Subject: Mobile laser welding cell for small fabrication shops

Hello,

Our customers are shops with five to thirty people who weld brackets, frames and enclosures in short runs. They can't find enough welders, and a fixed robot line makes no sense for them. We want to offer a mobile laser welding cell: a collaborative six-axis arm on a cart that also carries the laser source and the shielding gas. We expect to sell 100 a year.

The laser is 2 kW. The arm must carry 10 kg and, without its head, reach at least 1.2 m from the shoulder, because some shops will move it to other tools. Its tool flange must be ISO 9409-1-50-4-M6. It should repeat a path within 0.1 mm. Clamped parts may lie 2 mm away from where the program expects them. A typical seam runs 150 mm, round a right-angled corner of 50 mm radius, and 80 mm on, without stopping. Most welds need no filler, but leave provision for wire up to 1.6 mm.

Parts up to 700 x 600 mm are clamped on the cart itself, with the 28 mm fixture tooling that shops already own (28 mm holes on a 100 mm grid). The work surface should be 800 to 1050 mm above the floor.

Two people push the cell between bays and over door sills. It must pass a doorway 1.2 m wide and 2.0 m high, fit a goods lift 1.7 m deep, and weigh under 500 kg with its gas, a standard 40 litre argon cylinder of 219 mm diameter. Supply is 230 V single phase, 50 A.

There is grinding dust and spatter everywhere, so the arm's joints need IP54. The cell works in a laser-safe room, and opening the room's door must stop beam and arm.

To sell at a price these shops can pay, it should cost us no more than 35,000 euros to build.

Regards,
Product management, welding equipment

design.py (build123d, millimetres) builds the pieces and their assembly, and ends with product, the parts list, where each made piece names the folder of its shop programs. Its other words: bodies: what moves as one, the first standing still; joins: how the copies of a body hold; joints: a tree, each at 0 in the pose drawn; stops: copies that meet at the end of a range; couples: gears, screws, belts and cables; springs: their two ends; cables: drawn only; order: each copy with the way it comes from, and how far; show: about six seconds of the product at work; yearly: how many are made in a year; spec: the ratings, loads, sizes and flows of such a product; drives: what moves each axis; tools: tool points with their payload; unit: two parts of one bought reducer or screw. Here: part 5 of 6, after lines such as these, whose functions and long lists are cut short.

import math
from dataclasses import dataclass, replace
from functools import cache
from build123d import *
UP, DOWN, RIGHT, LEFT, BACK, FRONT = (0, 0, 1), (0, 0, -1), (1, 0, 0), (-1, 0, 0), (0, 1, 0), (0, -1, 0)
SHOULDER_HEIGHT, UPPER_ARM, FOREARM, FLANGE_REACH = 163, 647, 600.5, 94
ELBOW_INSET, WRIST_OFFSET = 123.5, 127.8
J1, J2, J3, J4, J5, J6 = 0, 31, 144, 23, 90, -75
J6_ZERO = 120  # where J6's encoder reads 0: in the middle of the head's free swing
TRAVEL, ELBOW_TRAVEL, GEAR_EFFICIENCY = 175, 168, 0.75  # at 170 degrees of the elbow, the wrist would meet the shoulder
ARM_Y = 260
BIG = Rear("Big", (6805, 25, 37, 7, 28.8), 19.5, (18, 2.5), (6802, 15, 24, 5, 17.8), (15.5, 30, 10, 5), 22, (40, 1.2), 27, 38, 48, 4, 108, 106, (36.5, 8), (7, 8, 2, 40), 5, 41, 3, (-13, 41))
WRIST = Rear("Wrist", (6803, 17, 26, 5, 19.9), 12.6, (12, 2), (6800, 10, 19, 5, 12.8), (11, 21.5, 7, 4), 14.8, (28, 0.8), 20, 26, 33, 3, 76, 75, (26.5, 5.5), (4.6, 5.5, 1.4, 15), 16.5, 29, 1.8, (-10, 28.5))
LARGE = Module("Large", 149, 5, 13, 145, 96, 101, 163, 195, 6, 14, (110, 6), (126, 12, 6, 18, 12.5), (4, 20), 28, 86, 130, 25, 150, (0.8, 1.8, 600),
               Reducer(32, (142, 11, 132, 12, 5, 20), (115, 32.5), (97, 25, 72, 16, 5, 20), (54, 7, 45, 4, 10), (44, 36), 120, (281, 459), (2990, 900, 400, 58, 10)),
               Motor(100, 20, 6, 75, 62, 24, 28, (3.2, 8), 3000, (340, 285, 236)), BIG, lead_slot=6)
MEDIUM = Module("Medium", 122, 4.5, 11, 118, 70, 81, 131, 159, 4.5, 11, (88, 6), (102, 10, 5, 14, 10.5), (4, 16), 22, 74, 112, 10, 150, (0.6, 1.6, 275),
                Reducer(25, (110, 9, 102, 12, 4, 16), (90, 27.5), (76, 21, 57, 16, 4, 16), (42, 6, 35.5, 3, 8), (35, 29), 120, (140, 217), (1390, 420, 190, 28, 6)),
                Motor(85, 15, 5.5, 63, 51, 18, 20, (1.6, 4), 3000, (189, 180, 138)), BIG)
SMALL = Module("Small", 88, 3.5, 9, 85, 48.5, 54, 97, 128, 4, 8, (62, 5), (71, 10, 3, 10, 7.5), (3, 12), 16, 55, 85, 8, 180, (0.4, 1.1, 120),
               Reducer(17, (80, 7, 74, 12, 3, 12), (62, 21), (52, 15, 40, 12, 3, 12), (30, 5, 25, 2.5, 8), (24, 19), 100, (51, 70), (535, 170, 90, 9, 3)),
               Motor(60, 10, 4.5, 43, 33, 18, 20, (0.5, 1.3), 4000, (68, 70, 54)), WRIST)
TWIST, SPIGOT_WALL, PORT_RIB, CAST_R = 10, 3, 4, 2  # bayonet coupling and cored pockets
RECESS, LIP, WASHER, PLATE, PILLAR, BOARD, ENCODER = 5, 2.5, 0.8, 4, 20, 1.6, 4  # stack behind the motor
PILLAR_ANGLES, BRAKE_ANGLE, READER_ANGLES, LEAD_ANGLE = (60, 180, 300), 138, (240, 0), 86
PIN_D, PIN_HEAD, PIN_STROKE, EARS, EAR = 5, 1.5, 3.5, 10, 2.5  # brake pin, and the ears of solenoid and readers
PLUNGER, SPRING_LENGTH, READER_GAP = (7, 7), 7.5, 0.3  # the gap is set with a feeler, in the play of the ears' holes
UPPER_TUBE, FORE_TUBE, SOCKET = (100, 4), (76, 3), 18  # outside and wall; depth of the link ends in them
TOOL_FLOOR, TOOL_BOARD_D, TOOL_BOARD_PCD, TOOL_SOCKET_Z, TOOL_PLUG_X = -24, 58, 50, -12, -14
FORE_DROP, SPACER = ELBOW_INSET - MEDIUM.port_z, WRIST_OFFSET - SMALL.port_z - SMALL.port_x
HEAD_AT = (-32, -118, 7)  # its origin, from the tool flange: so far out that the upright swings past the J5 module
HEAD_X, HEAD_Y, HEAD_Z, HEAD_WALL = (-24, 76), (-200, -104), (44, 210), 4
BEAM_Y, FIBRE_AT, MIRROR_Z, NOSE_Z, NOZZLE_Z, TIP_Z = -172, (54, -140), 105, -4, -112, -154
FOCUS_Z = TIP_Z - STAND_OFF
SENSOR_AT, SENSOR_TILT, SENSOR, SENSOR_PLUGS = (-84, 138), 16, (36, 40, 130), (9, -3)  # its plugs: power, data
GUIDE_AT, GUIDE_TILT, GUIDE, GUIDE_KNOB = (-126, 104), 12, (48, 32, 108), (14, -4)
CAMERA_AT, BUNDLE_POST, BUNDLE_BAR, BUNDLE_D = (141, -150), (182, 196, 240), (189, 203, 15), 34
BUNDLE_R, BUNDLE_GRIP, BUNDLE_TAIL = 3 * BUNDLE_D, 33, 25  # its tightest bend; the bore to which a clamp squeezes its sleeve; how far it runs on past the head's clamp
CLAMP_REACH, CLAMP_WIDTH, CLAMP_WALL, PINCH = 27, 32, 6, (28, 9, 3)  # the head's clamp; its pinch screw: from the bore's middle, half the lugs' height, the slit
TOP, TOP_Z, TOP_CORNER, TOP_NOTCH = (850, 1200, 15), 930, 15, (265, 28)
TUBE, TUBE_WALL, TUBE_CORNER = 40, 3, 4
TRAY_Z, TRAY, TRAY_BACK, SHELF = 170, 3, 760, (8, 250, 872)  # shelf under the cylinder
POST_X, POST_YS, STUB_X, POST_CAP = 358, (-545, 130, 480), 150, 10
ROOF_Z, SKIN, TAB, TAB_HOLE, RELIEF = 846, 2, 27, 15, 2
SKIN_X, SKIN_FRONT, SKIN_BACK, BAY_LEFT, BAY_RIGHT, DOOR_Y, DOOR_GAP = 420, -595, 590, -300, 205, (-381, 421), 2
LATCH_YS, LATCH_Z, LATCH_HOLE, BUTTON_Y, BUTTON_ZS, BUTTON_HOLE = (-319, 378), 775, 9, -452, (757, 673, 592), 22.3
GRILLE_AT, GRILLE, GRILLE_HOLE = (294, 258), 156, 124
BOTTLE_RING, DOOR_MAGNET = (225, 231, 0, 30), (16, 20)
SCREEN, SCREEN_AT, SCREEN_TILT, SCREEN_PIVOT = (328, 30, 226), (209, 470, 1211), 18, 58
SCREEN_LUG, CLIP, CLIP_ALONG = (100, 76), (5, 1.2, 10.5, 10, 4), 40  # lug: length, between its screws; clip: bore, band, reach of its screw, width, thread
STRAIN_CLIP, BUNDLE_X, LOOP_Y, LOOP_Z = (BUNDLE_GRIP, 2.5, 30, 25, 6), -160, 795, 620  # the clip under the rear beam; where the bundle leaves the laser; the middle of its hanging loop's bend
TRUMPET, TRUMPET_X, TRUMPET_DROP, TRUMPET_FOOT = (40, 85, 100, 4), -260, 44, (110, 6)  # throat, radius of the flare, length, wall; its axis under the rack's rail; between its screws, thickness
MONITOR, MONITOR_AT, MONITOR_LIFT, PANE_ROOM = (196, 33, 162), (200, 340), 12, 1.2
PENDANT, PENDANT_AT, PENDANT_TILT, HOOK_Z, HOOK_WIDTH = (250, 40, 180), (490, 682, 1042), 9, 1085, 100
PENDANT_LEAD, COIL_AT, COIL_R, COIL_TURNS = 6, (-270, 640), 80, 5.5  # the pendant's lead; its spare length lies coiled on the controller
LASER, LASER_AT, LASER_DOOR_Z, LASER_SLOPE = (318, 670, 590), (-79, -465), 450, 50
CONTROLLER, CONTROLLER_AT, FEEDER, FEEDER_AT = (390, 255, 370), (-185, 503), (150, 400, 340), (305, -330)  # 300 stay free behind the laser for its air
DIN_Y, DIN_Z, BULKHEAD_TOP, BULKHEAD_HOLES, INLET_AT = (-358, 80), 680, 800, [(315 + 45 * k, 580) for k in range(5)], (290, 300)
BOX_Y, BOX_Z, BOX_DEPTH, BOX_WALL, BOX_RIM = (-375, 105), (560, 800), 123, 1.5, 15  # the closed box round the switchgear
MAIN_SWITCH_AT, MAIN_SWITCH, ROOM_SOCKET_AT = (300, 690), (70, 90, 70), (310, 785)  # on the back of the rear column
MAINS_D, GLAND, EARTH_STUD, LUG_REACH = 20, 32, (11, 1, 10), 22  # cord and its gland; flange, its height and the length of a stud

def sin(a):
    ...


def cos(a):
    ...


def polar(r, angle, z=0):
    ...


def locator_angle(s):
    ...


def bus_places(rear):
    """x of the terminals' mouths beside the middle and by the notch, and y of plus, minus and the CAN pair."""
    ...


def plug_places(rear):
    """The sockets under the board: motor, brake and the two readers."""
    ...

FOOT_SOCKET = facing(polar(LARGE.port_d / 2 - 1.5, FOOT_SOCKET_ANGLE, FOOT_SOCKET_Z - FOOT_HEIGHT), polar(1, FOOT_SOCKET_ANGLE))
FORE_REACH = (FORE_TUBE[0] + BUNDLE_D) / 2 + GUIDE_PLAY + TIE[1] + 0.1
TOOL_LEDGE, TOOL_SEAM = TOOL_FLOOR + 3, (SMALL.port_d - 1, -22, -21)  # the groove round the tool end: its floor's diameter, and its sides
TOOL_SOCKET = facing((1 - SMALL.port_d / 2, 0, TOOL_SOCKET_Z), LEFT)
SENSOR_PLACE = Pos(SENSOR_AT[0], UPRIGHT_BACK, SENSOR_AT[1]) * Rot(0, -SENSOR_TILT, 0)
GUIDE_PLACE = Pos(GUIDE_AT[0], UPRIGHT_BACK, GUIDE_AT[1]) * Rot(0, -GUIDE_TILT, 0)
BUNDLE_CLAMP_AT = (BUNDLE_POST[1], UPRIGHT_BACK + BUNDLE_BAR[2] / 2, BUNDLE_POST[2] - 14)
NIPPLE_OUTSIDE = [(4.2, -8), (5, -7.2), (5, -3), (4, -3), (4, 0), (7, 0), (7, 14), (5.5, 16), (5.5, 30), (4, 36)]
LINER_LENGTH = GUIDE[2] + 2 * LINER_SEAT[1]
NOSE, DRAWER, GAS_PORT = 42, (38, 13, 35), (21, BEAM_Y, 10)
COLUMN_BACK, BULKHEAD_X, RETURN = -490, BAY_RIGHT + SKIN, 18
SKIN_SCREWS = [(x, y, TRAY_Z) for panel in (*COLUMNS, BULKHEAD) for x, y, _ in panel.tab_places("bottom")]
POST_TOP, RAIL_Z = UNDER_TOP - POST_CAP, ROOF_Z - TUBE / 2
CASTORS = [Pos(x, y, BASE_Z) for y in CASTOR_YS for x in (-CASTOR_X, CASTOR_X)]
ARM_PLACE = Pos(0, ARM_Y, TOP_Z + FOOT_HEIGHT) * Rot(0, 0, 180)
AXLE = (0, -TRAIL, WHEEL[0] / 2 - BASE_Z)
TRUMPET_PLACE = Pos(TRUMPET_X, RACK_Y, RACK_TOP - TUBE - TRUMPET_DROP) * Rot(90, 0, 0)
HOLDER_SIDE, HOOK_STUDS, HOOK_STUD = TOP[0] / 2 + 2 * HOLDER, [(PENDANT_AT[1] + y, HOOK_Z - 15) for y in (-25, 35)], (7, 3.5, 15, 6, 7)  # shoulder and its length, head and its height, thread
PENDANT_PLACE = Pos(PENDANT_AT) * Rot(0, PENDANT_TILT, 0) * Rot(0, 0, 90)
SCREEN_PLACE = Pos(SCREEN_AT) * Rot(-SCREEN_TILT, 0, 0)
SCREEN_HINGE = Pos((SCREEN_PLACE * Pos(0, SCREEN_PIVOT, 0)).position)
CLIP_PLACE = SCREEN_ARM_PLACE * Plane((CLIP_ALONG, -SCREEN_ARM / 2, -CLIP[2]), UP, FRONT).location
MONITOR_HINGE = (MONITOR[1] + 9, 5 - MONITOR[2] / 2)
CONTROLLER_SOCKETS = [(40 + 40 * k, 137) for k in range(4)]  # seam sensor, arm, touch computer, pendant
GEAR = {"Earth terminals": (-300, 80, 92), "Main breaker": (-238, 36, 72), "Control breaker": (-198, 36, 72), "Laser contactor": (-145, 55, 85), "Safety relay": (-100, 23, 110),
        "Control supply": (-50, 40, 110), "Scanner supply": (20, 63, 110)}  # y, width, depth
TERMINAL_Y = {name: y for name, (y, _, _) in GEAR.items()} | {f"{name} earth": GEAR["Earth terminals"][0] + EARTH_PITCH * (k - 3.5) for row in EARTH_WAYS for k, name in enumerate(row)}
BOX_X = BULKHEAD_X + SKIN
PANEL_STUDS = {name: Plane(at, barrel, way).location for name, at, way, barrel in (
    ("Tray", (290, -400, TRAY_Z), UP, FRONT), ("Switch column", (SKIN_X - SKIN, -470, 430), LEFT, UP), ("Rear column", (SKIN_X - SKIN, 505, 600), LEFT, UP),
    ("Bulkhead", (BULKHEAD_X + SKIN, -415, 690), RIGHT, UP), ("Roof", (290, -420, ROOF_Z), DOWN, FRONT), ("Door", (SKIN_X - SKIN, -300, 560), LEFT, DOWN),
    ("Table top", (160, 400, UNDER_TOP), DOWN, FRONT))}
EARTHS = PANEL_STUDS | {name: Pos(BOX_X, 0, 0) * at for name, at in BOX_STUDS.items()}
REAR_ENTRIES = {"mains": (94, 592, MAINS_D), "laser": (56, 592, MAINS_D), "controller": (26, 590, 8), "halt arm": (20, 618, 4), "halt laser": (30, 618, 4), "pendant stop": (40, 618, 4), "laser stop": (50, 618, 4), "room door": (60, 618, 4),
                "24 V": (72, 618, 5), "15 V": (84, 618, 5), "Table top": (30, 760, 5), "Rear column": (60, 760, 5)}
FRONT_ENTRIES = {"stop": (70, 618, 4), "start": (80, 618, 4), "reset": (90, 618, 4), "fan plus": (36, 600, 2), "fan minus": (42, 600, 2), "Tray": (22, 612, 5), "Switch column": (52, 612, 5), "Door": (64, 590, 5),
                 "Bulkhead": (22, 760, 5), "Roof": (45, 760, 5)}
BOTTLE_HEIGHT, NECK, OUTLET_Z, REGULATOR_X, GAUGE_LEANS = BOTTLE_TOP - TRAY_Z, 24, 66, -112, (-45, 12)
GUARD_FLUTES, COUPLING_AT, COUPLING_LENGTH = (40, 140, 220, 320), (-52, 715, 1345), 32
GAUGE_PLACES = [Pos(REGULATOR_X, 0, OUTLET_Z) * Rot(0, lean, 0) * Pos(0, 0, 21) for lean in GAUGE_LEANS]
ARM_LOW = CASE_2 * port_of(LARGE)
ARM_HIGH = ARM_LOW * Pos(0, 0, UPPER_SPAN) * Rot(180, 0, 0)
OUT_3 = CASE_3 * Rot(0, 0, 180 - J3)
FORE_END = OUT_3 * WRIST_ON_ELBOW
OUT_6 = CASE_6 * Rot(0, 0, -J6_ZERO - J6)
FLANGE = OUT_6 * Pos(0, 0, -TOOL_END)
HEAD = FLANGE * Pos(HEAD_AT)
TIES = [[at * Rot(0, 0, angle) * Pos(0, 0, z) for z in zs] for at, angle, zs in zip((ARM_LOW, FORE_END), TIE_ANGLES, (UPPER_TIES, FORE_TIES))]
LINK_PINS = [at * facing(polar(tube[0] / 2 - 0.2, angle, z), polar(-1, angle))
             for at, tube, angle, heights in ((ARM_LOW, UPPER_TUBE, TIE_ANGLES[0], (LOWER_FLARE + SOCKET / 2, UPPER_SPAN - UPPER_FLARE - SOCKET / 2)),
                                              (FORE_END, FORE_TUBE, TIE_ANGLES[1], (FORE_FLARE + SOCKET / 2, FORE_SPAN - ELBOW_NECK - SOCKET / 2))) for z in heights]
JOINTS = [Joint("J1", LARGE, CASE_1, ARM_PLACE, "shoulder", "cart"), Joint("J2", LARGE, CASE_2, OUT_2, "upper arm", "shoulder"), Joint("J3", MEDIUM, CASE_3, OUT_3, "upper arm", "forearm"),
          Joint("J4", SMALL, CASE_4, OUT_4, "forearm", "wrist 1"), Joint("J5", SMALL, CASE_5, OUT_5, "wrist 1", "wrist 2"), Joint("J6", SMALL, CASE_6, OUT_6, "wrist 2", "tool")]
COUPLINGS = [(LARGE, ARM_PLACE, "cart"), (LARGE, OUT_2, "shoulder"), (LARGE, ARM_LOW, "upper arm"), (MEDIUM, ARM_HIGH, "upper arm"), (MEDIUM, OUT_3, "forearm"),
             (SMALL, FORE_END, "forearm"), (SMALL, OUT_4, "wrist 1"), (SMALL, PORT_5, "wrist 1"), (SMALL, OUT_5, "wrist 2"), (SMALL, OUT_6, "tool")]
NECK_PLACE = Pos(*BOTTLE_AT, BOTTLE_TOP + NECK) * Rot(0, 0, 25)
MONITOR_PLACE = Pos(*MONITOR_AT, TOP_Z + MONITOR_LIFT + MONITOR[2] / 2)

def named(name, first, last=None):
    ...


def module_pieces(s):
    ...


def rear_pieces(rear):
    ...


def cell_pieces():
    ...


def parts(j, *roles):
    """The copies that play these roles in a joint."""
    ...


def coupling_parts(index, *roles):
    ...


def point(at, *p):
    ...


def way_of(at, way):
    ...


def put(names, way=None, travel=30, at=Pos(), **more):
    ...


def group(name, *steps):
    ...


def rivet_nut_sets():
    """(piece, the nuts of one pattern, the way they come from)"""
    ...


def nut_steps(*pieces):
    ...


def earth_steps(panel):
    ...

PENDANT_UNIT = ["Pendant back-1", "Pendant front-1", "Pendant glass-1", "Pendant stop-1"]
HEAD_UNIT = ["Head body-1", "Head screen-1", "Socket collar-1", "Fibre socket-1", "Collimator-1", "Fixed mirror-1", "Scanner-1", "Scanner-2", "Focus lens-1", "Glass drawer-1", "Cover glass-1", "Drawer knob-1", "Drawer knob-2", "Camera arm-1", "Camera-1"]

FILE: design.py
def links():
    bodies = {"cart": [], "pendant": [*PENDANT_UNIT, "Pendant hook-1", *[f"{name}-{k}" for name in ("Pendant screw", "Hook stud", "Hook nut") for k in (1, 2)]],
              "shoulder": [], "upper arm": ["Shoulder end-1", "Upper arm tube-1", "Elbow end-1", *named("Link pin", 1, 2), *named("Upper arm tie", 1, 2)], "forearm": ["Elbow-1", "Forearm tube-1", "Wrist end-1", *named("Link pin", 3, 4), *named("Forearm tie", 1, 2)],
              "wrist 1": ["Wrist spacer-1"], "wrist 2": [], "screen": ["Tilt plate-1", "Touch computer-1", "Touch glass-1", *named("Screen screw", 1, 4)], "monitor": ["Seam monitor-1", "Monitor glass-1"],
              "tool": ["Tool end-1", "Tool board-1", *named("Tool board screw", 1, 2), "Tool connector-1", "Bracket foot-1", "Flange dowel-1", *named("Flange screw", 1, 4), "Bracket upright-1", *named("Upright screw", 1, 3),
                       "Insulating pad-1", *named("Insulating bush", 1, 4), *named("Head washer", 1, 4), *named("Head screw", 1, 4), *named("Head dowel", 1, 2), *HEAD_UNIT, "Nozzle tube-1", "Nozzle tip-1", "Nozzle clamp-1", "Clamp screw-1", "Outrigger-1", *named("Outrigger screw", 1, 5), "Seam sensor-1", "Wire guide-1",
                       *named("Wire nipple", 1, 2), "Guide liner-1", "Guide knob-1", "Bundle arm-1", *named("Bundle arm screw", 1, 2), "Bundle clamp-1", "Bundle clamp screw-1", "Pinch screw-1"]}
    for j in JOINTS:
        bodies[j.case_link] += parts(j, "housing", "cap", "gasket", "reducer case", "crossed rollers", "lip seal", "stator", "windings", "reducer screw", "bearing outer", "wave washer", "brake plate", "Plate dowel", "motor plug",
                                     "Brake solenoid", "Brake spring", "Motor reader", "Output reader", "Ear screw", "pillar", "encoder plate", "tube bearing outer", "board pillar", "driver board", "cap pillar", "cap washer", "cap screw")
        bodies[j.out_link] += parts(j, "output flange", "flexspline", "output screw", "cable tube", "tube bush", "output ring", "tube bearing inner")
        bodies[f"{j.name} rotor"] = parts(j, "wave generator", "motor shaft", "input screw", "rotor", "bearing inner", "clutch washer", "disc spring", "motor ring")
        bodies[f"{j.name} star"] = parts(j, "brake star")
        bodies[f"{j.name} brake pin"] = parts(j, "Brake pin", "Brake plunger")
    for index, (_, _, link) in enumerate(COUPLINGS):
        bodies[link] += coupling_parts(index, "coupling screw", "locating screw", "cover ring", "band")
    for k in range(1, 5):
        bodies |= {f"castor {k}": [f"Castor fork-{k}"], f"wheel {k}": [f"Castor hub-{k}", f"Castor tyre-{k}"]}
    return bodies


def axes():
    """The ranges are the arm's own. In the cell the controller narrows them to CELL_LIMITS: within these the head clears wrist and forearm, and the bundle stays slack.
    Its safety zones keep the head with its fibre's arch, and the links, 50 mm off the upper arm, the screens, the cylinder, its regulator and the rack."""
    chain = ["cart", "shoulder", "upper arm", "forearm", "wrist 1", "wrist 2", "tool"]
    drawn = [J1, J2, J3, J4, J5, J6]  # each axis points so that its angle grows about it
    ways, joints = [UP, UP, DOWN, DOWN, UP, DOWN], []
    for k, j in enumerate(JOINTS):
        travel = ELBOW_TRAVEL if j.size is MEDIUM else TRAVEL
        joints += [{"name": j.name, "type": "hinge", "on": chain[k], "moves": chain[k + 1], "at": point(j.case, 0, 0, j.size.port_z), "axis": way_of(j.case, ways[k]), "range": [-travel - drawn[k], travel - drawn[k]], "after": {f"{j.name} brake": PIN_STROKE}},
                   {"name": f"{j.name} motor", "type": "hinge", "on": j.case_link, "moves": f"{j.name} rotor", "at": point(j.case, 0, 0, j.size.stack_z), "axis": way_of(j.case, ways[k] if j.out_link == chain[k + 1] else -Vector(ways[k])), "after": {f"{j.name} brake": PIN_STROKE}},
                   {"name": f"{j.name} clutch", "type": "hinge", "on": f"{j.name} rotor", "moves": f"{j.name} star", "at": point(j.case, 0, 0, j.size.clutch_z), "axis": way_of(j.case, UP), "after": {f"{j.name} brake": PIN_STROKE},
                    "holds_by": [parts(j, "clutch washer")[1], *parts(j, "brake star")]},
                   {"name": f"{j.name} brake", "type": "slide", "on": j.case_link, "moves": f"{j.name} brake pin", "at": point(j.brake, 0, 0, 0), "axis": way_of(j.case, UP), "range": [0, PIN_STROKE]}]
    for k, at in enumerate(CASTORS, 1):
        joints += [{"name": f"swivel {k}", "type": "hinge", "on": "cart", "moves": f"castor {k}", "at": point(at, 0, 0, -12), "axis": UP, "holds_by": [f"Castor fork-{k}", f"Castor plate-{k}"]},
                   {"name": f"axle {k}", "type": "hinge", "on": f"castor {k}", "moves": f"wheel {k}", "at": point(at, *AXLE), "axis": RIGHT, "holds_by": [f"Castor hub-{k}", f"Castor fork-{k}"]}]
    return joints + [{"name": "pendant", "type": "slide", "on": "cart", "moves": "pendant", "at": [HOLDER_SIDE, *HOOK_STUDS[0]], "axis": UP, "range": [0, PENDANT[2]], "comes_out": True},
                     {"name": "screen tilt", "type": "hinge", "on": "cart", "moves": "screen", "at": point(SCREEN_HINGE, 0, 0, 0), "axis": LEFT, "range": [-SCREEN_TILT, 30 - SCREEN_TILT], "holds_by": ["Tilt plate-1", "Tilt fork-1"]},
                     {"name": "monitor tilt", "type": "hinge", "on": "cart", "moves": "monitor", "at": point(MONITOR_PLACE, 0, *MONITOR_HINGE), "axis": LEFT, "range": [-5, 15], "holds_by": ["Seam monitor-1", "Monitor foot-1"]}]


BASE_RAILS = ["Left rail-1", "Front rail-1", "Right rail-1", "Rear rail-1"]
POSTS = named("Front post", 1, 2) + named("Post", 1, 4)


def joins():
    welds = [*zip(BASE_RAILS, BASE_RAILS[1:] + BASE_RAILS[:1]), *[(rail, side) for rail in named("Cross rail", 1, 2) for side in BASE_RAILS[::2]], *[("Tray-1", rail) for rail in BASE_RAILS + named("Cross rail", 1, 2)],
             *zip(named("Castor pad", 1, 4), BASE_RAILS[::2] * 2), *zip(named("Castor pad", 1, 4), ["Front rail-1"] * 2 + ["Cross rail-2"] * 2), *[(post, "Tray-1") for post in POSTS],
             *zip(named("Long rail", 1, 2) * 2, POSTS), *zip(named("Short rail", 1, 2) * 2, POSTS[2:]), *zip(["Beam-1", "Beam-1", "Rear beam-1", "Rear beam-1"] * 2, POSTS[2:] + named("Stub", 1, 4)),
             *zip(named("Post cap", 1, 10), POSTS + named("Stub", 1, 4)), ("Latch block-1", "Long rail-2"), ("Latch block-2", "Short rail-2"),
             ("Rack post-1", "Rack rail-1"), ("Holder post-1", "Rack rail-1"), ("Rack plate-1", "Rack post-1"), ("Rack plate-2", "Holder post-1"), ("Screen arm-1", "Holder-1"), ("Screen arm-1", "Screen lug-1"), ("Screen arm-1", "Screen plate-1"),  # MIG
             *[(f"{panel}-1", f"Earth stud-{k}") for k, panel in enumerate(PANEL_STUDS, 1)]]  # by discharge, and masked for the coat
    found = [[*pair, "weld"] for pair in welds] + [[nut, piece, "crimp"] for piece, nuts, _ in rivet_nut_sets() for nut in nuts]
    for k, (end, tube) in enumerate((("Shoulder end-1", "Upper arm tube-1"), ("Elbow end-1", "Upper arm tube-1"), ("Wrist end-1", "Forearm tube-1"), ("Elbow-1", "Forearm tube-1")), 1):
        found += [[end, tube, "glue"], [f"Link pin-{k}", tube, "press"]]  # structural epoxy, 4 MPa at the drives' peak torque
    for j in JOINTS:
        found += [[*parts(j, *pair), "glue"] for pair in (("stator", "housing"), ("rotor", "motor shaft"), ("gasket", "cap"))]
        found.append([*parts(j, "bearing outer", "housing"), "glue"])  # a weak compound against creep, which lets go for service; the wave washer sets the preload while it cures
        found += [[*parts(j, *pair), "press"] for pair in (("bearing inner", "motor shaft"), ("cable tube", "output flange"), ("output ring", "cable tube"), ("tube bearing inner", "cable tube"),
                                                            ("tube bearing outer", "encoder plate"), ("motor plug", "brake plate"))]
        found += [[dowel, *parts(j, "housing"), "press"] for dowel in parts(j, "Plate dowel")]
        found += [[bush, *parts(j, "cable tube"), "press"] for bush in parts(j, "tube bush")]
    for index in range(len(COUPLINGS)):
        found.append([*coupling_parts(index, "band", "cover ring"), "press"])
    return found + [*[[f"{name}-1", "Mounting rail-1", "snap"] for name in GEAR], *[[pin, "Tray-1", "press"] for pin in named("Door pin", 1, 2)], *[[pin, "Table top-1", "press"] for pin in named("Foot dowel", 1, 2)],
                    ["Flange dowel-1", "Bracket foot-1", "press"], *[[dowel, "Bracket upright-1", "glue"] for dowel in named("Head dowel", 1, 2)],
                    ["Cylinder ring-1", "Tray-1", "weld"], *[join for k in (1, 2) for join in ([f"Door magnet-{k}", f"Latch block-{k}", "glue"], [f"Door magnet-{k}", "Door-1", "magnet"])],
                    ["Push bar-1", "Bar bracket-1", "glue"], ["Push bar-1", "Bar bracket-2", "glue"], ["Monitor foot-1", "Table top-1", "rests"], ["Gas cylinder-1", "Tray-1", "rests"],
                    *[[tie, f"{link} tube-1", "tie"] for link in ("Upper arm", "Forearm") for tie in named(f"{link} tie", 1, 2)],
                    ["Nozzle clamp-1", "Nozzle tube-1", "clamp"], *[[name, "Bulkhead-1", "snap"] for name in named("Grommet", 1, len(BULKHEAD_HOLES))]]


def module_steps(j):
    """A joint is built aside: the drive goes into the housing from the front, and brake, encoders and driver are stacked behind. Screws and motor ring go on with threadlocker.
    The leads of solenoid and readers have 40 mm of slack, and are plugged in before the board is lowered."""
    far, bushes, ears, washers = j.size.top, parts(j, "tube bush"), parts(j, "Ear screw"), parts(j, "clutch washer")
    behind = lambda *roles, travel=40: put(parts(j, *roles), UP, travel, j.case)
    before = lambda *roles, travel=far: put(parts(j, *roles), DOWN, travel, j.case)
    return [group(f"{j.name} spider", put(parts(j, "encoder plate")), behind("tube bearing inner", "tube bearing outer")),
            group(f"{j.name} drive", put(parts(j, "reducer case", "flexspline", "wave generator", "crossed rollers", "lip seal")), behind("motor shaft"), behind("input screw", travel=80), behind("rotor", travel=70), behind("bearing inner", "bearing outer")),
            group(f"{j.name} output", put(parts(j, "output flange")), behind("cable tube"), put(bushes[0], DOWN, 20, j.case)),
            group(f"{j.name} solenoid", put(parts(j, "Brake solenoid", "Brake plunger", "Brake spring")), before("Brake pin", travel=20)),
            group(f"{j.name} plate", put(parts(j, "brake plate")), put(f"@{j.name} solenoid", UP, 30, j.case), behind("Motor reader", "Output reader"), put(ears, UP, 30, j.case)),
            group(f"{j.name} lid", put(parts(j, "cap")), before("gasket", travel=60)),
            group(f"{j.name} module", put(parts(j, "housing")), behind("Plate dowel", travel=80), before("stator", "windings"), before("wave washer"), put(f"@{j.name} drive", DOWN, far, j.case), before("reducer screw", travel=60),
                  put(f"@{j.name} output", DOWN, far, j.case), before("output screw", travel=30), put(washers[0], UP, 80, j.case), behind("brake star", travel=80), put(washers[1], UP, 80, j.case),
                  behind("disc spring", travel=80), behind("motor ring", travel=80), put(f"@{j.name} plate", UP, 80, j.case), behind("motor plug", "pillar", travel=80), behind("output ring", travel=80),
                  put(f"@{j.name} spider", UP, 60, j.case), behind("board pillar", travel=60), put(bushes[1], UP, 60, j.case), behind("driver board", travel=60), behind("cap pillar"), put(f"@{j.name} lid", UP, 80, j.case), behind("cap washer"), behind("cap screw"))]


def coupling_steps(index, mover, carries_port=False):
    """The screws stand loose in the port; the keyholes pass over their heads and are twisted home; then locating screw, ring and band.
    The band is really stretched over the housing beforehand and slid onto the ring; "wound" is the nearest word"""
    s, at, _ = COUPLINGS[index]
    sense = 1 if carries_port else -1
    return [*([] if carries_port else [port_screws(index)]), put(mover, DOWN if carries_port else UP, 40, at, turn={"at": point(at, 0, 0, 0), "axis": way_of(at, UP), "angle": sense * TWIST}),
            put(coupling_parts(index, "locating screw"), polar(1, locator_angle(s)), 25, at), put(coupling_parts(index, "cover ring"), in_place="opened"), put(coupling_parts(index, "band"), in_place="wound")]


def port_screws(index):
    return put(coupling_parts(index, "coupling screw"), UP, 25, COUPLINGS[index][1])

def cart_steps():
    panel_screws, lid_screws = named("Panel screw", 1, len(SKIN_SCREWS)), named("Lid screw", 1, 7)
    return [put("Left rail-1"), put("Front rail-1", FRONT, 60), put("Rear rail-1", BACK, 60), put(named("Cross rail", 1, 2), RIGHT, 60), put("Right rail-1", RIGHT, 60), put(named("Castor pad", 1, 4), DOWN), put("Tray-1", UP), put("Cylinder ring-1", UP),
            put(POSTS, UP), put(named("Long rail", 1, 2) + named("Short rail", 1, 2), UP, 150), put(["Beam-1", "Rear beam-1"], UP, 150), put(named("Stub", 1, 4), UP), put(named("Post cap", 1, 10), UP), put(named("Latch block", 1, 2), RIGHT),
            *earth_steps("Tray"), *nut_steps("Tray-1", *named("Front post", 1, 2), *named("Latch block", 1, 2), "Rear beam-1"), put("Strain clip-1", DOWN), put("Strain clip screw-1", DOWN),
            *[put([f"Castor {part}-{k}" for part in ("plate", "fork", "hub", "tyre")], DOWN) for k in range(1, 5)], put(named("Castor screw", 1, 16), DOWN, 140),
            put("Wire feeder-1", RIGHT, 250), put(named("Door pin", 1, 2), UP), put(named("Door magnet", 1, 2), RIGHT),
            group("left column", put("Left column-1"), *nut_steps("Left column-1")), group("roof", put("Roof-1"), *earth_steps("Roof")), group("door", put("Door-1"), *earth_steps("Door")),
            group("switch column", put("Switch column-1"), *earth_steps("Switch column"), *nut_steps("Switch column-1"),
                  put(["Stop button-1", "Stop mushroom-1"], RIGHT), put(named("Push button", 1, 2), RIGHT), put(named("Contact block", 1, 3), LEFT), put(["Filter grille-1", "Cabinet fan-1"], FRONT, 60), put(named("Grille screw", 1, 4), BACK)),
            group("rear column", put("Rear column-1"), *earth_steps("Rear column"), *nut_steps("Rear column-1"), put("Mains gland-1", BACK), put("Gland nut-1", FRONT),
                  put("Main switch handle-1", BACK), put("Main switch-1", FRONT), put(named("Switch screw", 1, 4), BACK), put("Room socket-1", BACK), put("Room socket nut-1", FRONT)),
            group("switchgear", put("Mounting rail-1"), put([f"{name}-1" for name in GEAR], RIGHT)), group("box lid", put("Box lid-1"), *earth_steps("Box lid")),
            group("bulkhead", put("Bulkhead-1"), *earth_steps("Bulkhead"), *nut_steps("Bulkhead-1"), put(named("Grommet", 1, len(BULKHEAD_HOLES)), LEFT), put(["Switch box-1", "Front entry plate-1", "Rear entry plate-1"], RIGHT), put(named("Box screw", 1, 4), RIGHT, 140),
                  *earth_steps("Switch box"), put("@switchgear", RIGHT, 140), put(named("Rail screw", 1, 2), RIGHT, 140), put("@box lid", RIGHT), put(named("Box lid screw", 1, 4), RIGHT)),
            put("@bulkhead", path=[[-200, 0, 0], [0, -1300, 0]]), put("@left column", FRONT, 150), put("@switch column", FRONT, 300), put("@rear column", path=[[0, 40, 0], [260, 0, 0]]), put(panel_screws, UP, 780), put(named("Bulkhead screw", 1, 4), LEFT),
            put("Left lid-1", UP, 100), put("@roof", UP, 100), put(lid_screws, UP), put("@door", path=[[0, 0, 3.5], [60, 0, 0]]), put(named("Door latch", 1, 2), RIGHT),
            put("Arm controller-1", BACK, 600), put(["Laser cabinet-1", "Laser door-1", "Laser handle-1", "Laser screen-1", "Laser stop-1", *named("Laser switch", 1, 2)], FRONT, 900),
            put(named("Laser bolt", 1, 4) + named("Unit bolt", 1, 8), DOWN),
            group("push bar", put("Push bar-1"), put("Bar bracket-1", LEFT), put("Bar bracket-2", RIGHT)), put("@push bar", FRONT, 80), put(named("Bar screw", 1, 2), FRONT, 70),
            group("top", put("Table top-1"), *earth_steps("Table top")), put("@top", UP), put(named("Top screw", 1, 10) + named("Stop screw", 1, 2), UP, 40), put(named("Foot dowel", 1, 2), UP),
            group("rack", put("Rack rail-1"), put(["Rack post-1", "Holder post-1"], DOWN, 60), put("Rack plate-1", LEFT), put("Rack plate-2", RIGHT), *nut_steps("Rack rail-1", "Holder post-1"),
                  put("Bundle trumpet-1", DOWN), put(named("Trumpet screw", 1, 2), DOWN)),
            put("@rack", BACK, 150), put(named("Rack screw", 1, 2), LEFT), put(named("Rack screw", 3, 4), RIGHT),
            group("holder", put("Holder-1"), put("Screen arm-1", FRONT), put("Screen lug-1", BACK), put("Screen plate-1", FRONT), *nut_steps("Screen arm-1"), put("Cable clip-1", FRONT), put("Clip screw-1", FRONT)),
            put("@holder", UP, 220), put(named("Holder screw", 1, 5), FRONT),
            group("screen", put(["Touch computer-1", "Touch glass-1"]), put(["Tilt plate-1", "Tilt fork-1"], BACK, 30, SCREEN_PLACE), put(named("Screen screw", 1, 4), BACK, 15, SCREEN_PLACE)),
            put("@screen", FRONT, 60), put(named("Tilt screw", 1, 2), BACK, 80), put(["Monitor foot-1", "Seam monitor-1", "Monitor glass-1"], FRONT, 200),
            group("hook", put("Pendant hook-1"), put(named("Hook stud", 1, 2), LEFT), put(named("Hook nut", 1, 2), RIGHT)),
            group("hung pendant", put(PENDANT_UNIT), put("@hook", BACK, 30, PENDANT_PLACE), put(named("Pendant screw", 1, 2), BACK, 20, PENDANT_PLACE)), put("@hung pendant", UP, 220),
            group("regulator", put("Regulator-1"), *[put(f"Gauge-{k}", UP, 20, NECK_PLACE * at) for k, at in enumerate(GAUGE_PLACES, 1)]),
            group("cylinder", put("Gas cylinder-1"), put("Cylinder valve-1", UP), put("Valve guard-1", UP, 150), put("@regulator", LEFT, 80, NECK_PLACE)), put("@cylinder", path=[[0, 0, BOTTLE_RING[3] + 2], [0, 260, 0]]), put("Cylinder strap-1", BACK, 240), put(named("Strap screw", 1, 2), BACK), put("Hose coupling-1", LEFT)]


def arm_steps():
    with_port = lambda name, first, index: group(name, put(first), port_screws(index))
    return [*[step for j in JOINTS for step in module_steps(j)],
            group("foot", put("Foot-1"), put("Foot connector-1", UP, 20, ARM_PLACE * FOOT_SOCKET)), put("@foot", UP), put(named("Foot bolt", 1, 4), UP, 40),
            *coupling_steps(0, "@J1 module"), *coupling_steps(1, "@J2 module"),
            group("upper arm", put("Upper arm tube-1"), put("Shoulder end-1", DOWN, 30, ARM_LOW), put("Elbow end-1", DOWN, 30, ARM_HIGH), put(named("Link pin", 1, 2), DOWN, 20, LINK_PINS[0])), *coupling_steps(2, "@upper arm"),
            with_port("J3 with screws", "@J3 module", 3), *coupling_steps(3, "@J3 with screws", True),
            group("forearm", put("Forearm tube-1"), put("Wrist end-1", DOWN, 30, FORE_END), put("Elbow-1", UP, 30, FORE_END), put(named("Link pin", 3, 4), DOWN, 20, LINK_PINS[2]), port_screws(4)), *coupling_steps(4, "@forearm", True),
            with_port("J4 with screws", "@J4 module", 5), *coupling_steps(5, "@J4 with screws", True), with_port("spacer", "Wrist spacer-1", 6), *coupling_steps(6, "@spacer", True),
            with_port("J5 with screws", "@J5 module", 7), *coupling_steps(7, "@J5 with screws", True), with_port("J6 with screws", "@J6 module", 8), *coupling_steps(8, "@J6 with screws", True),
            group("tool end", put("Tool end-1"), put("Tool connector-1", LEFT, 20, OUT_6), put("Tool board-1", UP, 30, OUT_6), put(named("Tool board screw", 1, 2), UP, 30, OUT_6), port_screws(9)),
            *coupling_steps(9, "@tool end", True)]


def head_steps():
    on = lambda names, way, travel=30, at=Pos(): put(names, way, travel, HEAD * at)
    return [group("nozzle", put("Nozzle tube-1"), on("Nozzle clamp-1", DOWN, 70), on("Clamp screw-1", FRONT), on("Nozzle tip-1", DOWN)),
            group("wire guide", put("Wire guide-1"), on("Wire nipple-2", DOWN, 20, GUIDE_PLACE), on("Guide liner-1", UP, LINER_LENGTH, GUIDE_PLACE), on("Wire nipple-1", UP, 30, GUIDE_PLACE)),
            group("bundle arm", put("Bundle arm-1"), on("Bundle clamp-1", RIGHT), on("Bundle clamp screw-1", LEFT), on("Pinch screw-1", UP)),
            group("upright", put("Bracket upright-1"), on(named("Head dowel", 1, 2), FRONT), on("Insulating pad-1", FRONT)),
            group("head", put(HEAD_UNIT), on("@nozzle", DOWN), on("@upright", BACK), on(named("Insulating bush", 1, 4), BACK), on(named("Head washer", 1, 4), BACK), on(named("Head screw", 1, 4), BACK),
                  on("Bracket foot-1", DOWN), on("Flange dowel-1", UP), on(named("Upright screw", 1, 3), DOWN),
                  on("Outrigger-1", BACK), on("Seam sensor-1", FRONT, 120), on("@wire guide", FRONT, 120), on(named("Outrigger screw", 1, 5), BACK), on("Guide knob-1", FRONT, 60), on("@bundle arm", BACK), on(named("Bundle arm screw", 1, 2), BACK)),
            put("@head", path=[way_of(HEAD, (0, 0, -10)), way_of(HEAD, (0, -200, 0))]), on(named("Flange screw", 1, 4), DOWN),
            put(named("Upper arm tie", 1, 2) + named("Forearm tie", 1, 2), in_place="tied")]


# ---- Cables
def via(body, at, p, way):
    return [body, point(at, *p), way_of(at, Vector(way).normalized())]


def back(route):
    return [[body, p, [-v for v in way]] for body, p, way in route[::-1]]


def tube_way(j, lane):
    """From the terminals beside the board's middle, down the cable tube, to the coupling."""
    s, d, (mouths, poles) = j.size, j.size.rear.wire, bus_places(j.size.rear)
    y, z, r = lane * (d + 0.2), s.board_z + BOARD + 4, 3.3 * d
    return [via(j.case_link, j.case, (mouths[0], poles[lane + 1], z), RIGHT), via(j.case_link, j.case, (0, y, z - r - 1), DOWN), via(j.case_link, j.case, (0, y, s.tube_end - 10), DOWN), via(j.out_link, j.out, (0, y, 6), DOWN), via(j.out_link, j.out, (0, y, 0), DOWN)]


def port_way(j, lane):
    """From the terminals by the board's notch, down the pocket beside the motor, and through the window to the port."""
    s, d, (mouths, poles) = j.size, j.size.rear.wire, bus_places(j.size.rear)
    y, z, r, x = lane * (d + 0.2), s.board_z + BOARD + 4, 3.5 * d, s.sleeve_r + 1.3 * d + 0.4 * (s is SMALL)
    return [via(j.case_link, j.case, p, way) for p, way in (((mouths[1], poles[lane + 1], z), RIGHT), ((x, y, z - r - 1), DOWN), ((x, y, s.port_z + r), DOWN), ((x + r, y, s.port_z), RIGHT))]


def cable(d, finish, through):
    return {"d": d, "finish": finish, "through": through}


def arm_cables():
    one, two, three, four, five, six = JOINTS
    found = []
    for lane, colour in ((-1, "red"), (0, "black"), (1, "blue")):
        y, finish = 3.2 * lane, f"{colour} plastic"
        socket = [via("cart", ARM_PLACE, (0, y, -8), DOWN), via("cart", ARM_PLACE * FOOT_SOCKET, (0, y, -36), UP), via("cart", ARM_PLACE * FOOT_SOCKET, (0, y, -8), UP)]
        upper = [via("upper arm", ARM_LOW, (0, y, 40), UP), via("upper arm", ARM_HIGH, (0, y, 40), DOWN)]
        fore = [via("forearm", OUT_3, (50, y, -FORE_DROP), RIGHT), via("forearm", FORE_END, (0, y, 30), DOWN)]
        tool = [via("tool", OUT_6, (0, 2 * lane, TOOL_LEDGE + BOARD + 5), DOWN)]
        found += [cable(BIG.wire, finish, tube_way(one, lane) + socket), cable(BIG.wire, finish, port_way(one, lane) + back(tube_way(two, lane))), cable(BIG.wire, finish, port_way(two, lane) + upper + back(port_way(three, lane))),
                  cable(WRIST.wire, finish, tube_way(three, lane) + fore + back(port_way(four, lane))), cable(WRIST.wire, finish, tube_way(four, lane) + back(port_way(five, lane))),
                  cable(WRIST.wire, finish, tube_way(five, lane) + back(port_way(six, lane))), cable(1.3, finish, tube_way(six, lane) + tool)]
    for j in JOINTS:
        s, (motor, brake, *heads_at) = j.size, plug_places(j.size.rear)
        rising = lambda p, *heights: [via(j.case_link, j.case, (*p[:2], z), UP) for z in heights]
        lead = 0.33 * s.rear.lead_hole[1]
        for angle, colour in zip((210, 90, 330), ("yellow", "green", "blue")):
            strand = Vector(motor) + polar(0.6 * lead, angle)
            start = rising(tuple(strand + polar(s.lead_slot, LEAD_ANGLE)), s.stack_end + s.motor.end_turns)
            found.append(cable(round(lead, 1), f"{colour} plastic", start + rising(tuple(strand), s.deck - 1, s.plate_top + PILLAR / 2)))
        found += [cable(1.6, "white plastic", [via(j.case_link, j.brake, (0, -6.5, 8), FRONT)] + rising(brake, s.board_z - 3)),
                  *[cable(2, "grey plastic", rising(p, s.plate_top + level * (1 + ENCODER), s.board_z - 3)) for level, p in enumerate(heads_at, 1)]]
    return found + [cable(2, "green plastic", [via("tool", OUT_6 * TOOL_SOCKET, (0, 0, -9), DOWN), via("tool", OUT_6, (TOOL_PLUG_X, 0, TOOL_LEDGE + BOARD + 3), DOWN)])]


def cell_cables():
    cart = lambda *route: [via("cart", Pos(), p, way) for p, way in route]
    link = lambda body, *route: [via(body, Pos(), p, way) for p, way in route]
    head = lambda *route: [via("tool", HEAD, p, way) for p, way in route]
    laser_back, controller_top = LASER_AT[1] + LASER[1], TRAY_Z + CONTROLLER[2]
    cx, cy, cz = BUNDLE_CLAMP_AT[0] + CLAMP_REACH, BUNDLE_CLAMP_AT[1] - CLAMP_WIDTH / 2 - BUNDLE_TAIL, BUNDLE_CLAMP_AT[2]
    start, turn = (cx - 6, cy, cz + 4), ((cx - 30, cy - 20, cz + 18), (-1, 0.2, 0.4))  # of the thin leads that leave the bundle
    above = lambda name, x=35, way=UP: ((BOX_X + x, TERMINAL_Y[name], DIN_Z + 45), way)
    below = lambda name, x=35, way=DOWN: ((BOX_X + x, TERMINAL_Y[name], DIN_Z - 45), way)
    through = lambda k, y=0, z=0: ((BULKHEAD_X, BULKHEAD_HOLES[k][0] + y, BULKHEAD_HOLES[k][1] + z), LEFT)
    lug = lambda panel: [via("cart", EARTHS[panel], (LUG_REACH, 0, EARTH_STUD[1] + 3.2), LEFT)]
    rear = lambda name, way=BACK, y=0, x=0: ((BOX_X + REAR_ENTRIES[name][0] + x, BOX_Y[1] + y, REAR_ENTRIES[name][1]), way)
    front = lambda name, way=FRONT: ((BOX_X + FRONT_ENTRIES[name][0], BOX_Y[0], FRONT_ENTRIES[name][1]), way)
    switch_x, switch_y, switch_z = MAIN_SWITCH_AT[0], SKIN_BACK - SKIN - MAIN_SWITCH[2] / 2, MAIN_SWITCH_AT[1]
    mains, low, earth = ("brown plastic", "blue plastic"), ("red plastic", "black plastic"), "#7fbf2a plastic"

    def both_leads(d, colours, end, first, second, x):
        """From one unit on the rail to another, both at the top or both at the bottom."""
        return [cable(d, colour, cart(end(first, x + k * (d + 3)), end(second, x + k * (d + 3), DOWN if end is above else UP))) for k, colour in enumerate(colours)]

    def out_back(gear, name):
        """From a unit's lower terminals, along the box, and out through its own hole."""
        x, z, _ = REAR_ENTRIES[name]
        return [below(gear, x), ((BOX_X + x, TERMINAL_Y[gear] + DIN_Z - 45 - z, z), BACK), rear(name)]

    def out_front(gear, name):
        x, z, _ = FRONT_ENTRIES[name]
        return [below(gear, x), ((BOX_X + x, TERMINAL_Y[gear] - (DIN_Z - 45 - z), z), FRONT), front(name)]

    def cores(name, gear, d):
        """The three cores of a cord, from the end of its sheath inside the box."""
        return [cable(d, colour, cart(below(end, x), ((BOX_X + x, TERMINAL_Y[end] + 43, REAR_ENTRIES[name][1]), BACK), rear(name, y=-20, x=0.9 * d * (k - 1))))
                for k, (colour, end, x) in enumerate(((mains[0], gear, 30), (mains[1], gear, 42), (earth, f"{name} earth", 50)))]

    def supply_earth(name, x):
        low_z, ends = DIN_Z - 65, (TERMINAL_Y[f"{name} earth"] + 20, TERMINAL_Y[name] - 20)
        return cable(3, earth, cart(below(f"{name} earth", x), *[((BOX_X + x, y, low_z), BACK) for y in ends], below(name, x, UP)))

    socket = lambda k, way=UP: ((CONTROLLER_AT[0] + CONTROLLER_SOCKETS[k][0], CONTROLLER_AT[1] + CONTROLLER_SOCKETS[k][1], controller_top + 24), way)
    on_controller = lambda x, y: ((x, y, controller_top), DOWN)
    quarters = round(4 * COIL_TURNS)
    coil = [(tuple(Vector(*COIL_AT, controller_top + PENDANT_LEAD / 2) + polar(COIL_R, 270 - 90 * k, (PENDANT_LEAD + 1) * (quarters - k) / 4)), polar(1, 180 - 90 * k)) for k in range(quarters + 1)]
    nipple = via("tool", HEAD * GUIDE_PLACE, (0, -GUIDE[1] / 2, GUIDE[2] / 2 + NIPPLE_OUTSIDE[-1][1]), DOWN)
    black = "black rubber"
    beside = lambda body, at, reach, way: via(body, at, (reach, 0, 0), way)
    rising, falling = ([beside(body, at, reach, way) for at in places] for body, places, reach, way in (("upper arm", TIES[0], (UPPER_TUBE[0] + BUNDLE_D) / 2, UP), ("forearm", TIES[1][::-1], FORE_REACH, DOWN)))
    clip_z = RAIL_Z - TUBE / 2 - STRAIN_CLIP[1] - BUNDLE_GRIP / 2
    loop = cart(((BUNDLE_X, LOOP_Y - BUNDLE_R, clip_z), BACK), ((BUNDLE_X, LOOP_Y, clip_z - BUNDLE_R), DOWN), ((BUNDLE_X, LOOP_Y, LOOP_Z), DOWN), ((BUNDLE_X - BUNDLE_R, LOOP_Y, LOOP_Z - BUNDLE_R), LEFT),
                ((BUNDLE_X - 2 * BUNDLE_R, LOOP_Y, LOOP_Z), UP), ((TRUMPET_X - 25, LOOP_Y, 915), (0.3, 0, 1)))
    elbow = [((-189, 652, 1485), (-0.5, 0.8, -0.3)), ((-136, 823, 1603), (0.65, -0.25, 0.7))]
    bundle = (cart(*[((BUNDLE_X, POST_YS[2] + side * STRAIN_CLIP[3] / 2, clip_z), BACK) for side in (-1, 1)]) + loop + [via("cart", TRUMPET_PLACE, (0, 0, side * TRUMPET[2] / 2), UP) for side in (-1, 1)]
              + link("upper arm", ((-186, 421, 1110), (0.45, -0.6, 0.65))) + rising + link("upper arm", *elbow) + link("forearm", ((-28, 607, 1672), (0.3, -0.95, 0))) + falling + link("forearm", ((-45, 170, 1535), (0.15, -1, -0.15)))
              + head(((cx, cy + BUNDLE_TAIL + CLAMP_WIDTH, cz), FRONT), ((cx, cy, cz), FRONT)))
    outlet, plug_top = cart(((BUNDLE_X, laser_back, 660), BACK)), HEAD_Z[1] + 135
    arch_r = plug_top - cz - 8  # the fibre rises from the clamp in a quarter turn, and comes down on its plug in a half turn that leans out over the head's face
    lean = Vector(cx - FIBRE_AT[0], -math.sqrt(4 * arch_r ** 2 - (cx - FIBRE_AT[0]) ** 2)).normalized()
    arch = lambda a: (tuple(Vector(*FIBRE_AT, plug_top) + lean * (arch_r * (1 - cos(a))) + (0, 0, arch_r * sin(a))), tuple(lean * -sin(a) + (0, 0, -cos(a))))
    spring = head(arch(30), arch(0))
    sensor = lambda k: [via("tool", HEAD * SENSOR_PLACE, (SENSOR_PLUGS[k], -SENSOR[1] / 2, SENSOR[2] / 2 + 8), DOWN)]
    return [cable(BUNDLE_D, black, outlet + bundle),
            *[cable(5, black, link("upper arm", (elbow[0][0], (0.4, 0.8, 0.3)), ((-115, 765, low), (0.4, 0.9, 0)), ((-105, 805, low + 50), UP), (elbow[1][0], (-0.5, 0.2, 1)))) for low in (1462, 1503)],
            cable(7, "yellow plastic", head(((cx, cy, cz + 8), FRONT), ((cx, arch(180)[0][1] + arch_r, cz + 8), FRONT), arch(180), arch(90)) + spring), cable(9, "stainless steel", spring),
            cable(4, "white plastic", head(((cx + 8, cy, cz + 6), FRONT), ((210, -158, 296), (-0.4, 0.1, 1)), ((116, -136, 384), (-1, 0.1, 0)), ((FIBRE_AT[0] + 8, FIBRE_AT[1], HEAD_Z[1] + 112), DOWN))),
            cable(7, "#0b62d8 plastic", head(((cx + 6, cy, cz - 6), FRONT), ((216, -172, 170), (-0.2, -0.1, -1)), ((150, -186, 50), (-0.7, 0, -0.7)), ((GAS_PORT[0] + 14, *GAS_PORT[1:]), LEFT))),
            cable(6, black, head(((cx - 8, cy, cz + 4), FRONT), ((190, -148, 254), (-1, 0.1, 0.4)), ((60, -108, 258), (-1, 0.1, 0.2)), ((-60, -104, 308), LEFT)) + [nipple]),
            cable(4, black, head(((cx - 3, cy, cz + 1), FRONT), ((186, -156, 264), (-0.8, 0, 0.6)), ((CAMERA_AT[0] + 6, CAMERA_AT[1], 240), DOWN))),
            *[cable(4, colour, head((start, FRONT), turn, ((130, -118, 248), (-1, 0.1, 0)), ((60, -112, 250), (-1, -0.2, 0.2)), ((x, -150, HEAD_Z[1] + 16), DOWN))) for x, colour in ((8, "red plastic"), (22, "yellow plastic"))],
            cable(4, "grey plastic", head((start, FRONT), turn, ((120, -112, 262), LEFT), ((-10, -108, 258), LEFT)) + sensor(0)),
            cable(5, "dark grey plastic", cart(socket(0), ((BUNDLE_X, 520, 640), FRONT), ((BUNDLE_X, 410, 720), UP)) + bundle + head(turn, ((120, -116, 268), LEFT), ((-10, -114, 266), LEFT)) + sensor(1)),
            cable(10, "#0b62d8 plastic", [via("cart", NECK_PLACE, (REGULATOR_X - 50 * sin(35), 0, OUTLET_Z - 50 * cos(35)), (-sin(35), 0, -cos(35)))] + cart((COUPLING_AT, DOWN))),
            cable(8, "white plastic", cart(((*COUPLING_AT[:2], COUPLING_AT[2] - COUPLING_LENGTH), DOWN), ((-45, 700, 780), DOWN), ((-45, 600, 700), FRONT), ((-45, laser_back, 700), FRONT))),
            cable(12, black, cart(socket(1), ((-90, 670, 880), UP), ((-60, 590, 960), (0.3, -1, 0)), ((120, 470, 950), (0.3, -1, 0))) + [via("cart", ARM_PLACE * FOOT_SOCKET, (0, 0, 44), DOWN)]),
            cable(PENDANT_LEAD, black, [via("pendant", PENDANT_PLACE, (-10, 8, -PENDANT[2] / 2 - 30), DOWN)]
                  + cart(((440, 670, 880), LEFT), ((300, 650, 860), (-1, 0, -0.5)), ((130, 618, 740), (-1, 0, -0.7)), ((-30, 585, 615), (-1, -0.1, -0.4)), *coil, ((-70, 710, 610), (1, -0.5, 0.4)), socket(3, DOWN))),
            cable(CLIP[0], black, [via("screen", SCREEN_PLACE, (60, 15, -SCREEN[2] / 2), DOWN)] + cart(((258, 490, 1070), BACK), ((258, 535, 1085), (0.3, 1, 0)))
                  + [via("cart", CLIP_PLACE, (0, y, CLIP[0] / 2 + CLIP[1]), FRONT) for y in (6, -6)] + cart(((300, 556, 1000), DOWN), ((280, 590, 945), BACK), ((270, 625, 880), DOWN), ((110, 612, 770), (-1, 0, -0.5)), socket(2, DOWN))),
            cable(5, black, [via("monitor", MONITOR_PLACE, (60, MONITOR[1], -30), BACK)] + cart(((240, 500, 940), BACK), ((230, 580, 945), BACK), ((200, 622, 880), DOWN), ((60, 600, 730), (-0.3, -1, 0)), ((20, laser_back, 720), FRONT))),
            cable(3, "grey plastic", head((start, FRONT), ((206, -146, 280), (-0.2, 0.1, 1)), ((170, -136, 326), (-1, 0.2, 0)), ((116, -122, 262), (-0.5, 0.1, -1)), ((70, -116, 228), (-1, 0, -0.2)), ((36, -120, HEAD_Z[1]), DOWN))),
            cable(3, "grey plastic", head(((cx, cy, cz - 11), FRONT), ((216, -140, 170), DOWN), ((185, -120, 90), (-0.7, 0.1, -0.7)), ((136, -120, 0), DOWN), ((85, -135, -50), (-1, -0.3, 0)), ((40, -156, -12), UP), ((NOSE / 2, -157, 6), LEFT))),
            cable(MAINS_D, black, cart(((0, 930, MAINS_D / 2), RIGHT), ((170, 915, MAINS_D / 2), (1, -0.3, 0)), ((INLET_AT[0], 800, 150), (0, -0.3, 1)), ((INLET_AT[0], SKIN_BACK + 40, INLET_AT[1]), FRONT),
                                       ((INLET_AT[0], SKIN_BACK - 20, INLET_AT[1]), FRONT), ((INLET_AT[0], 495, 380), UP), ((switch_x, switch_y, 560), UP), ((switch_x, switch_y, switch_z - MAIN_SWITCH[1] / 2), UP))),
            cable(MAINS_D, black, cart(((switch_x, switch_y - MAIN_SWITCH[2] / 2, switch_z), FRONT), ((switch_x + 10, 330, 660), (0, -1, -0.3)), rear("mains", FRONT, 30), rear("mains", FRONT, -20))), *cores("mains", "Main breaker", 6),
            *both_leads(6, mains, above, "Main breaker", "Laser contactor", 32), *both_leads(3, mains, above, "Main breaker", "Control breaker", 14),
            *both_leads(3, mains, below, "Control breaker", "Control supply", 10), *both_leads(3, mains, below, "Control supply", "Scanner supply", 24),
            *both_leads(2, low, above, "Control supply", "Safety relay", 70), *both_leads(2, low, above, "Safety relay", "Laser contactor", 55),
            cable(MAINS_D, black, cart(rear("laser", y=-20), rear("laser", y=30), ((280, 240, 585), BACK), through(0), ((120, 315, 580), LEFT), ((35, laser_back, 590), FRONT))), *cores("laser", "Laser contactor", 6),
            cable(8, black, cart(rear("controller", y=-20), rear("controller"), ((250, 310, 556), BACK), through(1, 0, -4), ((90, 400, 590), (-1, 0.7, 0)), on_controller(-10, 530))), *cores("controller", "Control breaker", 2.8),
            supply_earth("Control supply", 62), supply_earth("Scanner supply", 66),
            *[cable(4, "yellow plastic", cart(*out_back("Safety relay", name), ((250 + 8 * k, 440, 615), BACK), through(4, 8 * k - 4), ((20 - 20 * k, 510, 585), (-1, 0.3, 0)), on_controller(-30 - 20 * k, 530)))
              for k, name in enumerate(("halt arm", "pendant stop"))],
            *[cable(d, colour, cart(*out_back(gear, name), ((246 + 8 * k, 350, 612), BACK), through(2, *lane), ((40 - 20 * k, 380, 620), (-1, -0.5, 0.1)), ((-20 * k, laser_back, 640), FRONT)))
              for k, (d, colour, gear, name, lane) in enumerate(((4, "yellow plastic", "Safety relay", "halt laser", (-4, -4)), (4, "yellow plastic", "Safety relay", "laser stop", (-4, 4)),
                                                                 (5, "grey plastic", "Control supply", "24 V", (4, 4)), (5, "grey plastic", "Scanner supply", "15 V", (4, -4))))],
            cable(4, "yellow plastic", cart(*out_back("Safety relay", "room door"), ((275, 400, 750), (0, 1, 0.4)), ((ROOM_SOCKET_AT[0], SKIN_BACK - 10, ROOM_SOCKET_AT[1]), BACK))),
            cable(5, "grey plastic", cart(((-85, laser_back, 600), BACK), ((-80, 480, 600), BACK), on_controller(-80, 530))),
            cable(6, black, cart(((FEEDER_AT[0] - 30, FEEDER_AT[1] + FEEDER[1], 300), BACK), ((262, 385, 500), (0, 1, 1)), through(3, 0, -5), ((-30, 420, 590), (-1, -0.4, 0)), ((-110, laser_back, 600), FRONT))),
            cable(6, black, cart(((FEEDER_AT[0] - 50, FEEDER_AT[1] + FEEDER[1], 320), BACK), ((255, 375, 505), (0, 1, 1)), through(3, 0, 5), ((-60, 360, 680), (-1, -0.4, 0.5)), ((BUNDLE_X, 420, 778), (-0.2, 1, 0.4)))),
            *[cable(4, "yellow plastic", cart(*out_front("Safety relay", name), ((310 + 10 * k, -430, (z + 618) / 2), (0.7, -0.5, (z - 618) / 70)), ((SKIN_X - SKIN - 38, BUTTON_Y, z), RIGHT)))
              for k, (name, z) in enumerate(zip(("stop", "start", "reset"), BUTTON_ZS))],
            *[cable(2, colour, cart(*out_front("Control supply", name), ((240 + x, -440, 500), DOWN), ((GRILLE_AT[0] - 55 + x, SKIN_FRONT + 25, GRILLE_AT[1] + 55), FRONT))) for x, name, colour in zip((0, 4), ("fan plus", "fan minus"), low)],
            cable(5, earth, cart(*out_front("Tray earth", "Tray"), ((250, -420, 540), DOWN), ((290, -470, 260), DOWN)) + lug("Tray")),
            cable(5, earth, cart(*out_front("Switch column earth", "Switch column"), ((340, -430, 545), (1, -0.4, -0.6))) + lug("Switch column")),
            cable(5, earth, cart(*out_front("Door earth", "Door"), ((340, -415, 500), (0.3, 0, -1)), ((392, -410, 260), DOWN), ((396, -355, 205), BACK), ((402, -300, 260), UP)) + lug("Door")),
            cable(5, earth, cart(above("Bulkhead earth", 22), front("Bulkhead"), ((226, -402, 750), (-0.2, -1, -1))) + lug("Bulkhead")),
            cable(5, earth, cart(above("Roof earth", 45), front("Roof"), ((280, -475, 805), (0.3, 0, 1))) + lug("Roof")),
            cable(5, earth, cart(above("Rear column earth", 60), ((BOX_X + 60, -245, 760), BACK), rear("Rear column"), ((310, 440, 765), BACK), ((375, 545, 735), (1, 0, -1))) + lug("Rear column")),
            cable(5, earth, cart(above("Switch box earth", 14)) + lug("Switch box")),
            cable(5, earth, cart(above("Box lid earth", 70), ((BOX_X + 80, -270, 775), BACK), ((BOX_X + 80, -150, 775), BACK)) + lug("Box lid")),
            cable(5, earth, cart(above("Table top earth", 30), ((BOX_X + 30, -255, 760), BACK), rear("Table top"), ((250, 300, 660), (0, 1, -1)), through(1, 0, 5), ((160, 340, 640), UP), ((160, 340, 860), UP)) + lug("Table top"))]


WORK_Z, SEAM_CORNER, SEAM_LEGS, SEAM_R, SEAM_HEADING = TOP_Z + 15, (-130, -530), (200, 100), 50, 0  # the work's face; where the two legs meet, and their straight lengths; the corner's radius; the first leg's direction
WELD_LEAN, WELD_SPEED, LIFT, SEAM_STEP, CORNER_STEP = 13, 115, 80, 50, 10  # degrees of push; mm a second; clear height over the work; mm and degrees between two points of the program


def pose_for(focus):
    """The head travels along the place's y, so that the seam sensor leads."""
    flange = Plane(focus * Rot(WELD_LEAN, 0, 0) * Pos(-Vector(HEAD_AT) - (0, BEAM_Y, FOCUS_Z)))
    wrist = flange.origin + flange.z_dir * FLANGE_REACH - (0, ARM_Y, TOP_Z + SHOULDER_HEIGHT)
    aside = LARGE.port_x + LARGE.port_z - ELBOW_INSET + WRIST_OFFSET
    j1 = math.degrees(math.atan2(wrist.X, -wrist.Y) + math.asin(aside / math.hypot(wrist.X, wrist.Y)))
    ahead, left = Vector(polar(1, j1 - 90)), Vector(polar(1, j1 + 180))
    fifth = flange.z_dir.cross(left).normalized()
    fourth = wrist - fifth * (SMALL.port_x + SMALL.port_z)
    r, z = fourth.dot(ahead), fourth.Z
    j3 = math.degrees(math.acos((r ** 2 + z ** 2 - UPPER_ARM ** 2 - FOREARM ** 2) / (2 * UPPER_ARM * FOREARM)))
    j2 = math.degrees(math.atan2(FOREARM * sin(j3), UPPER_ARM + FOREARM * cos(j3)) - math.atan2(r, z))
    j4 = j3 - j2 - math.degrees(math.atan2(fifth.dot(ahead), fifth.Z))
    j5, j6 = left.get_angle(flange.z_dir), 180 - J6_ZERO - fifth.get_signed_angle(flange.x_dir, flange.z_dir)
    return {j.name: round(angle - drawn, 2) for j, angle, drawn in zip(JOINTS, (j1, j2, j3, j4, j5, j6), (J1, J2, J3, J4, J5, J6))}


def show():
    """The seam lies level, STAND_OFF from the tip. The head slows down in the corner.
    It first runs the path backward with the beam off, so that the seam sensor sees both legs, and then welds."""
    middle = Pos(*SEAM_CORNER, WORK_Z) * Rot(0, 0, SEAM_HEADING - 90) * Pos(-SEAM_R, -SEAM_R, 0)
    seam = [middle * Pos(SEAM_R, y, 0) for y in range(-SEAM_LEGS[0], 0, SEAM_STEP)] + [middle * Rot(0, 0, a) * Pos(SEAM_R, 0, 0) for a in range(0, 90, CORNER_STEP)]
    seam += [middle * Rot(0, 0, 90) * Pos(SEAM_R, y, 0) for y in range(0, SEAM_LEGS[1] + 1, SEAM_STEP)]
    seconds = lambda a, b: round(max((b.position - a.position).length / WELD_SPEED, 0.12), 2)
    return [{"move": {f"{j.name} brake": PIN_STROKE for j in JOINTS}, "seconds": 0.2}, {"move": pose_for(seam[-1] * Pos(0, 0, LIFT)), "seconds": 1.4}, {"move": pose_for(seam[-1]), "seconds": 0.3},
            *[{"move": pose_for(b), "seconds": seconds(a, b), "steady": True} for path in (seam[::-1], seam) for a, b in zip(path, path[1:])],
            {"move": pose_for(seam[-1] * Pos(0, 0, LIFT)), "seconds": 0.3}, {"move": {j.name: 0 for j in JOINTS}, "seconds": 1}]


product = {
    "name": "Cobot laser welding cell",
    "yearly": 100,
    "pieces": cell_pieces() | module_pieces(LARGE) | module_pieces(MEDIUM) | module_pieces(SMALL) | rear_pieces(BIG) | rear_pieces(WRIST),
    "bodies": links(),
    "joins": joins(),
    "joints": axes(),

    "couples": [{"follows": f"{j.name} motor", "drive": j.name, "ratio": -j.size.reducer.ratio, "between": parts(j, "wave generator", "flexspline"), "unit": True} for j in JOINTS],
    "drives": [{"joint": j.name, "by": parts(j, "stator", "rotor"), "rated": j.size.rated, "peak": j.size.reducer.torque[1], "speed": j.size.speed, "brake": True} for j in JOINTS],
    "stops": [{"joint": f"{j.name} brake", "at": at, "between": parts(j, *pair)} for j in JOINTS for at, pair in ((0, ("Brake pin", "brake plate")), (PIN_STROKE, ("Brake plunger", "Brake solenoid")))]
             + [{"joint": "pendant", "at": 0, "between": ["Hook stud-1", "Holder-1"]}],
    "springs": [{"copy": parts(j, "Brake spring")[0], "from": [f"{j.name} brake pin", point(j.brake, 0, 0, PIN_HEAD + PLUNGER[1])], "to": [j.case_link, point(j.brake, 0, 0, PIN_HEAD + PLUNGER[1] + SPRING_LENGTH)]} for j in JOINTS],
    "tools": [{"on": "Tool end-1", "at": point(FLANGE, 0, 0, 0), "payload_kg": 10}],  # the head with its bracket is 5.9 kg of that
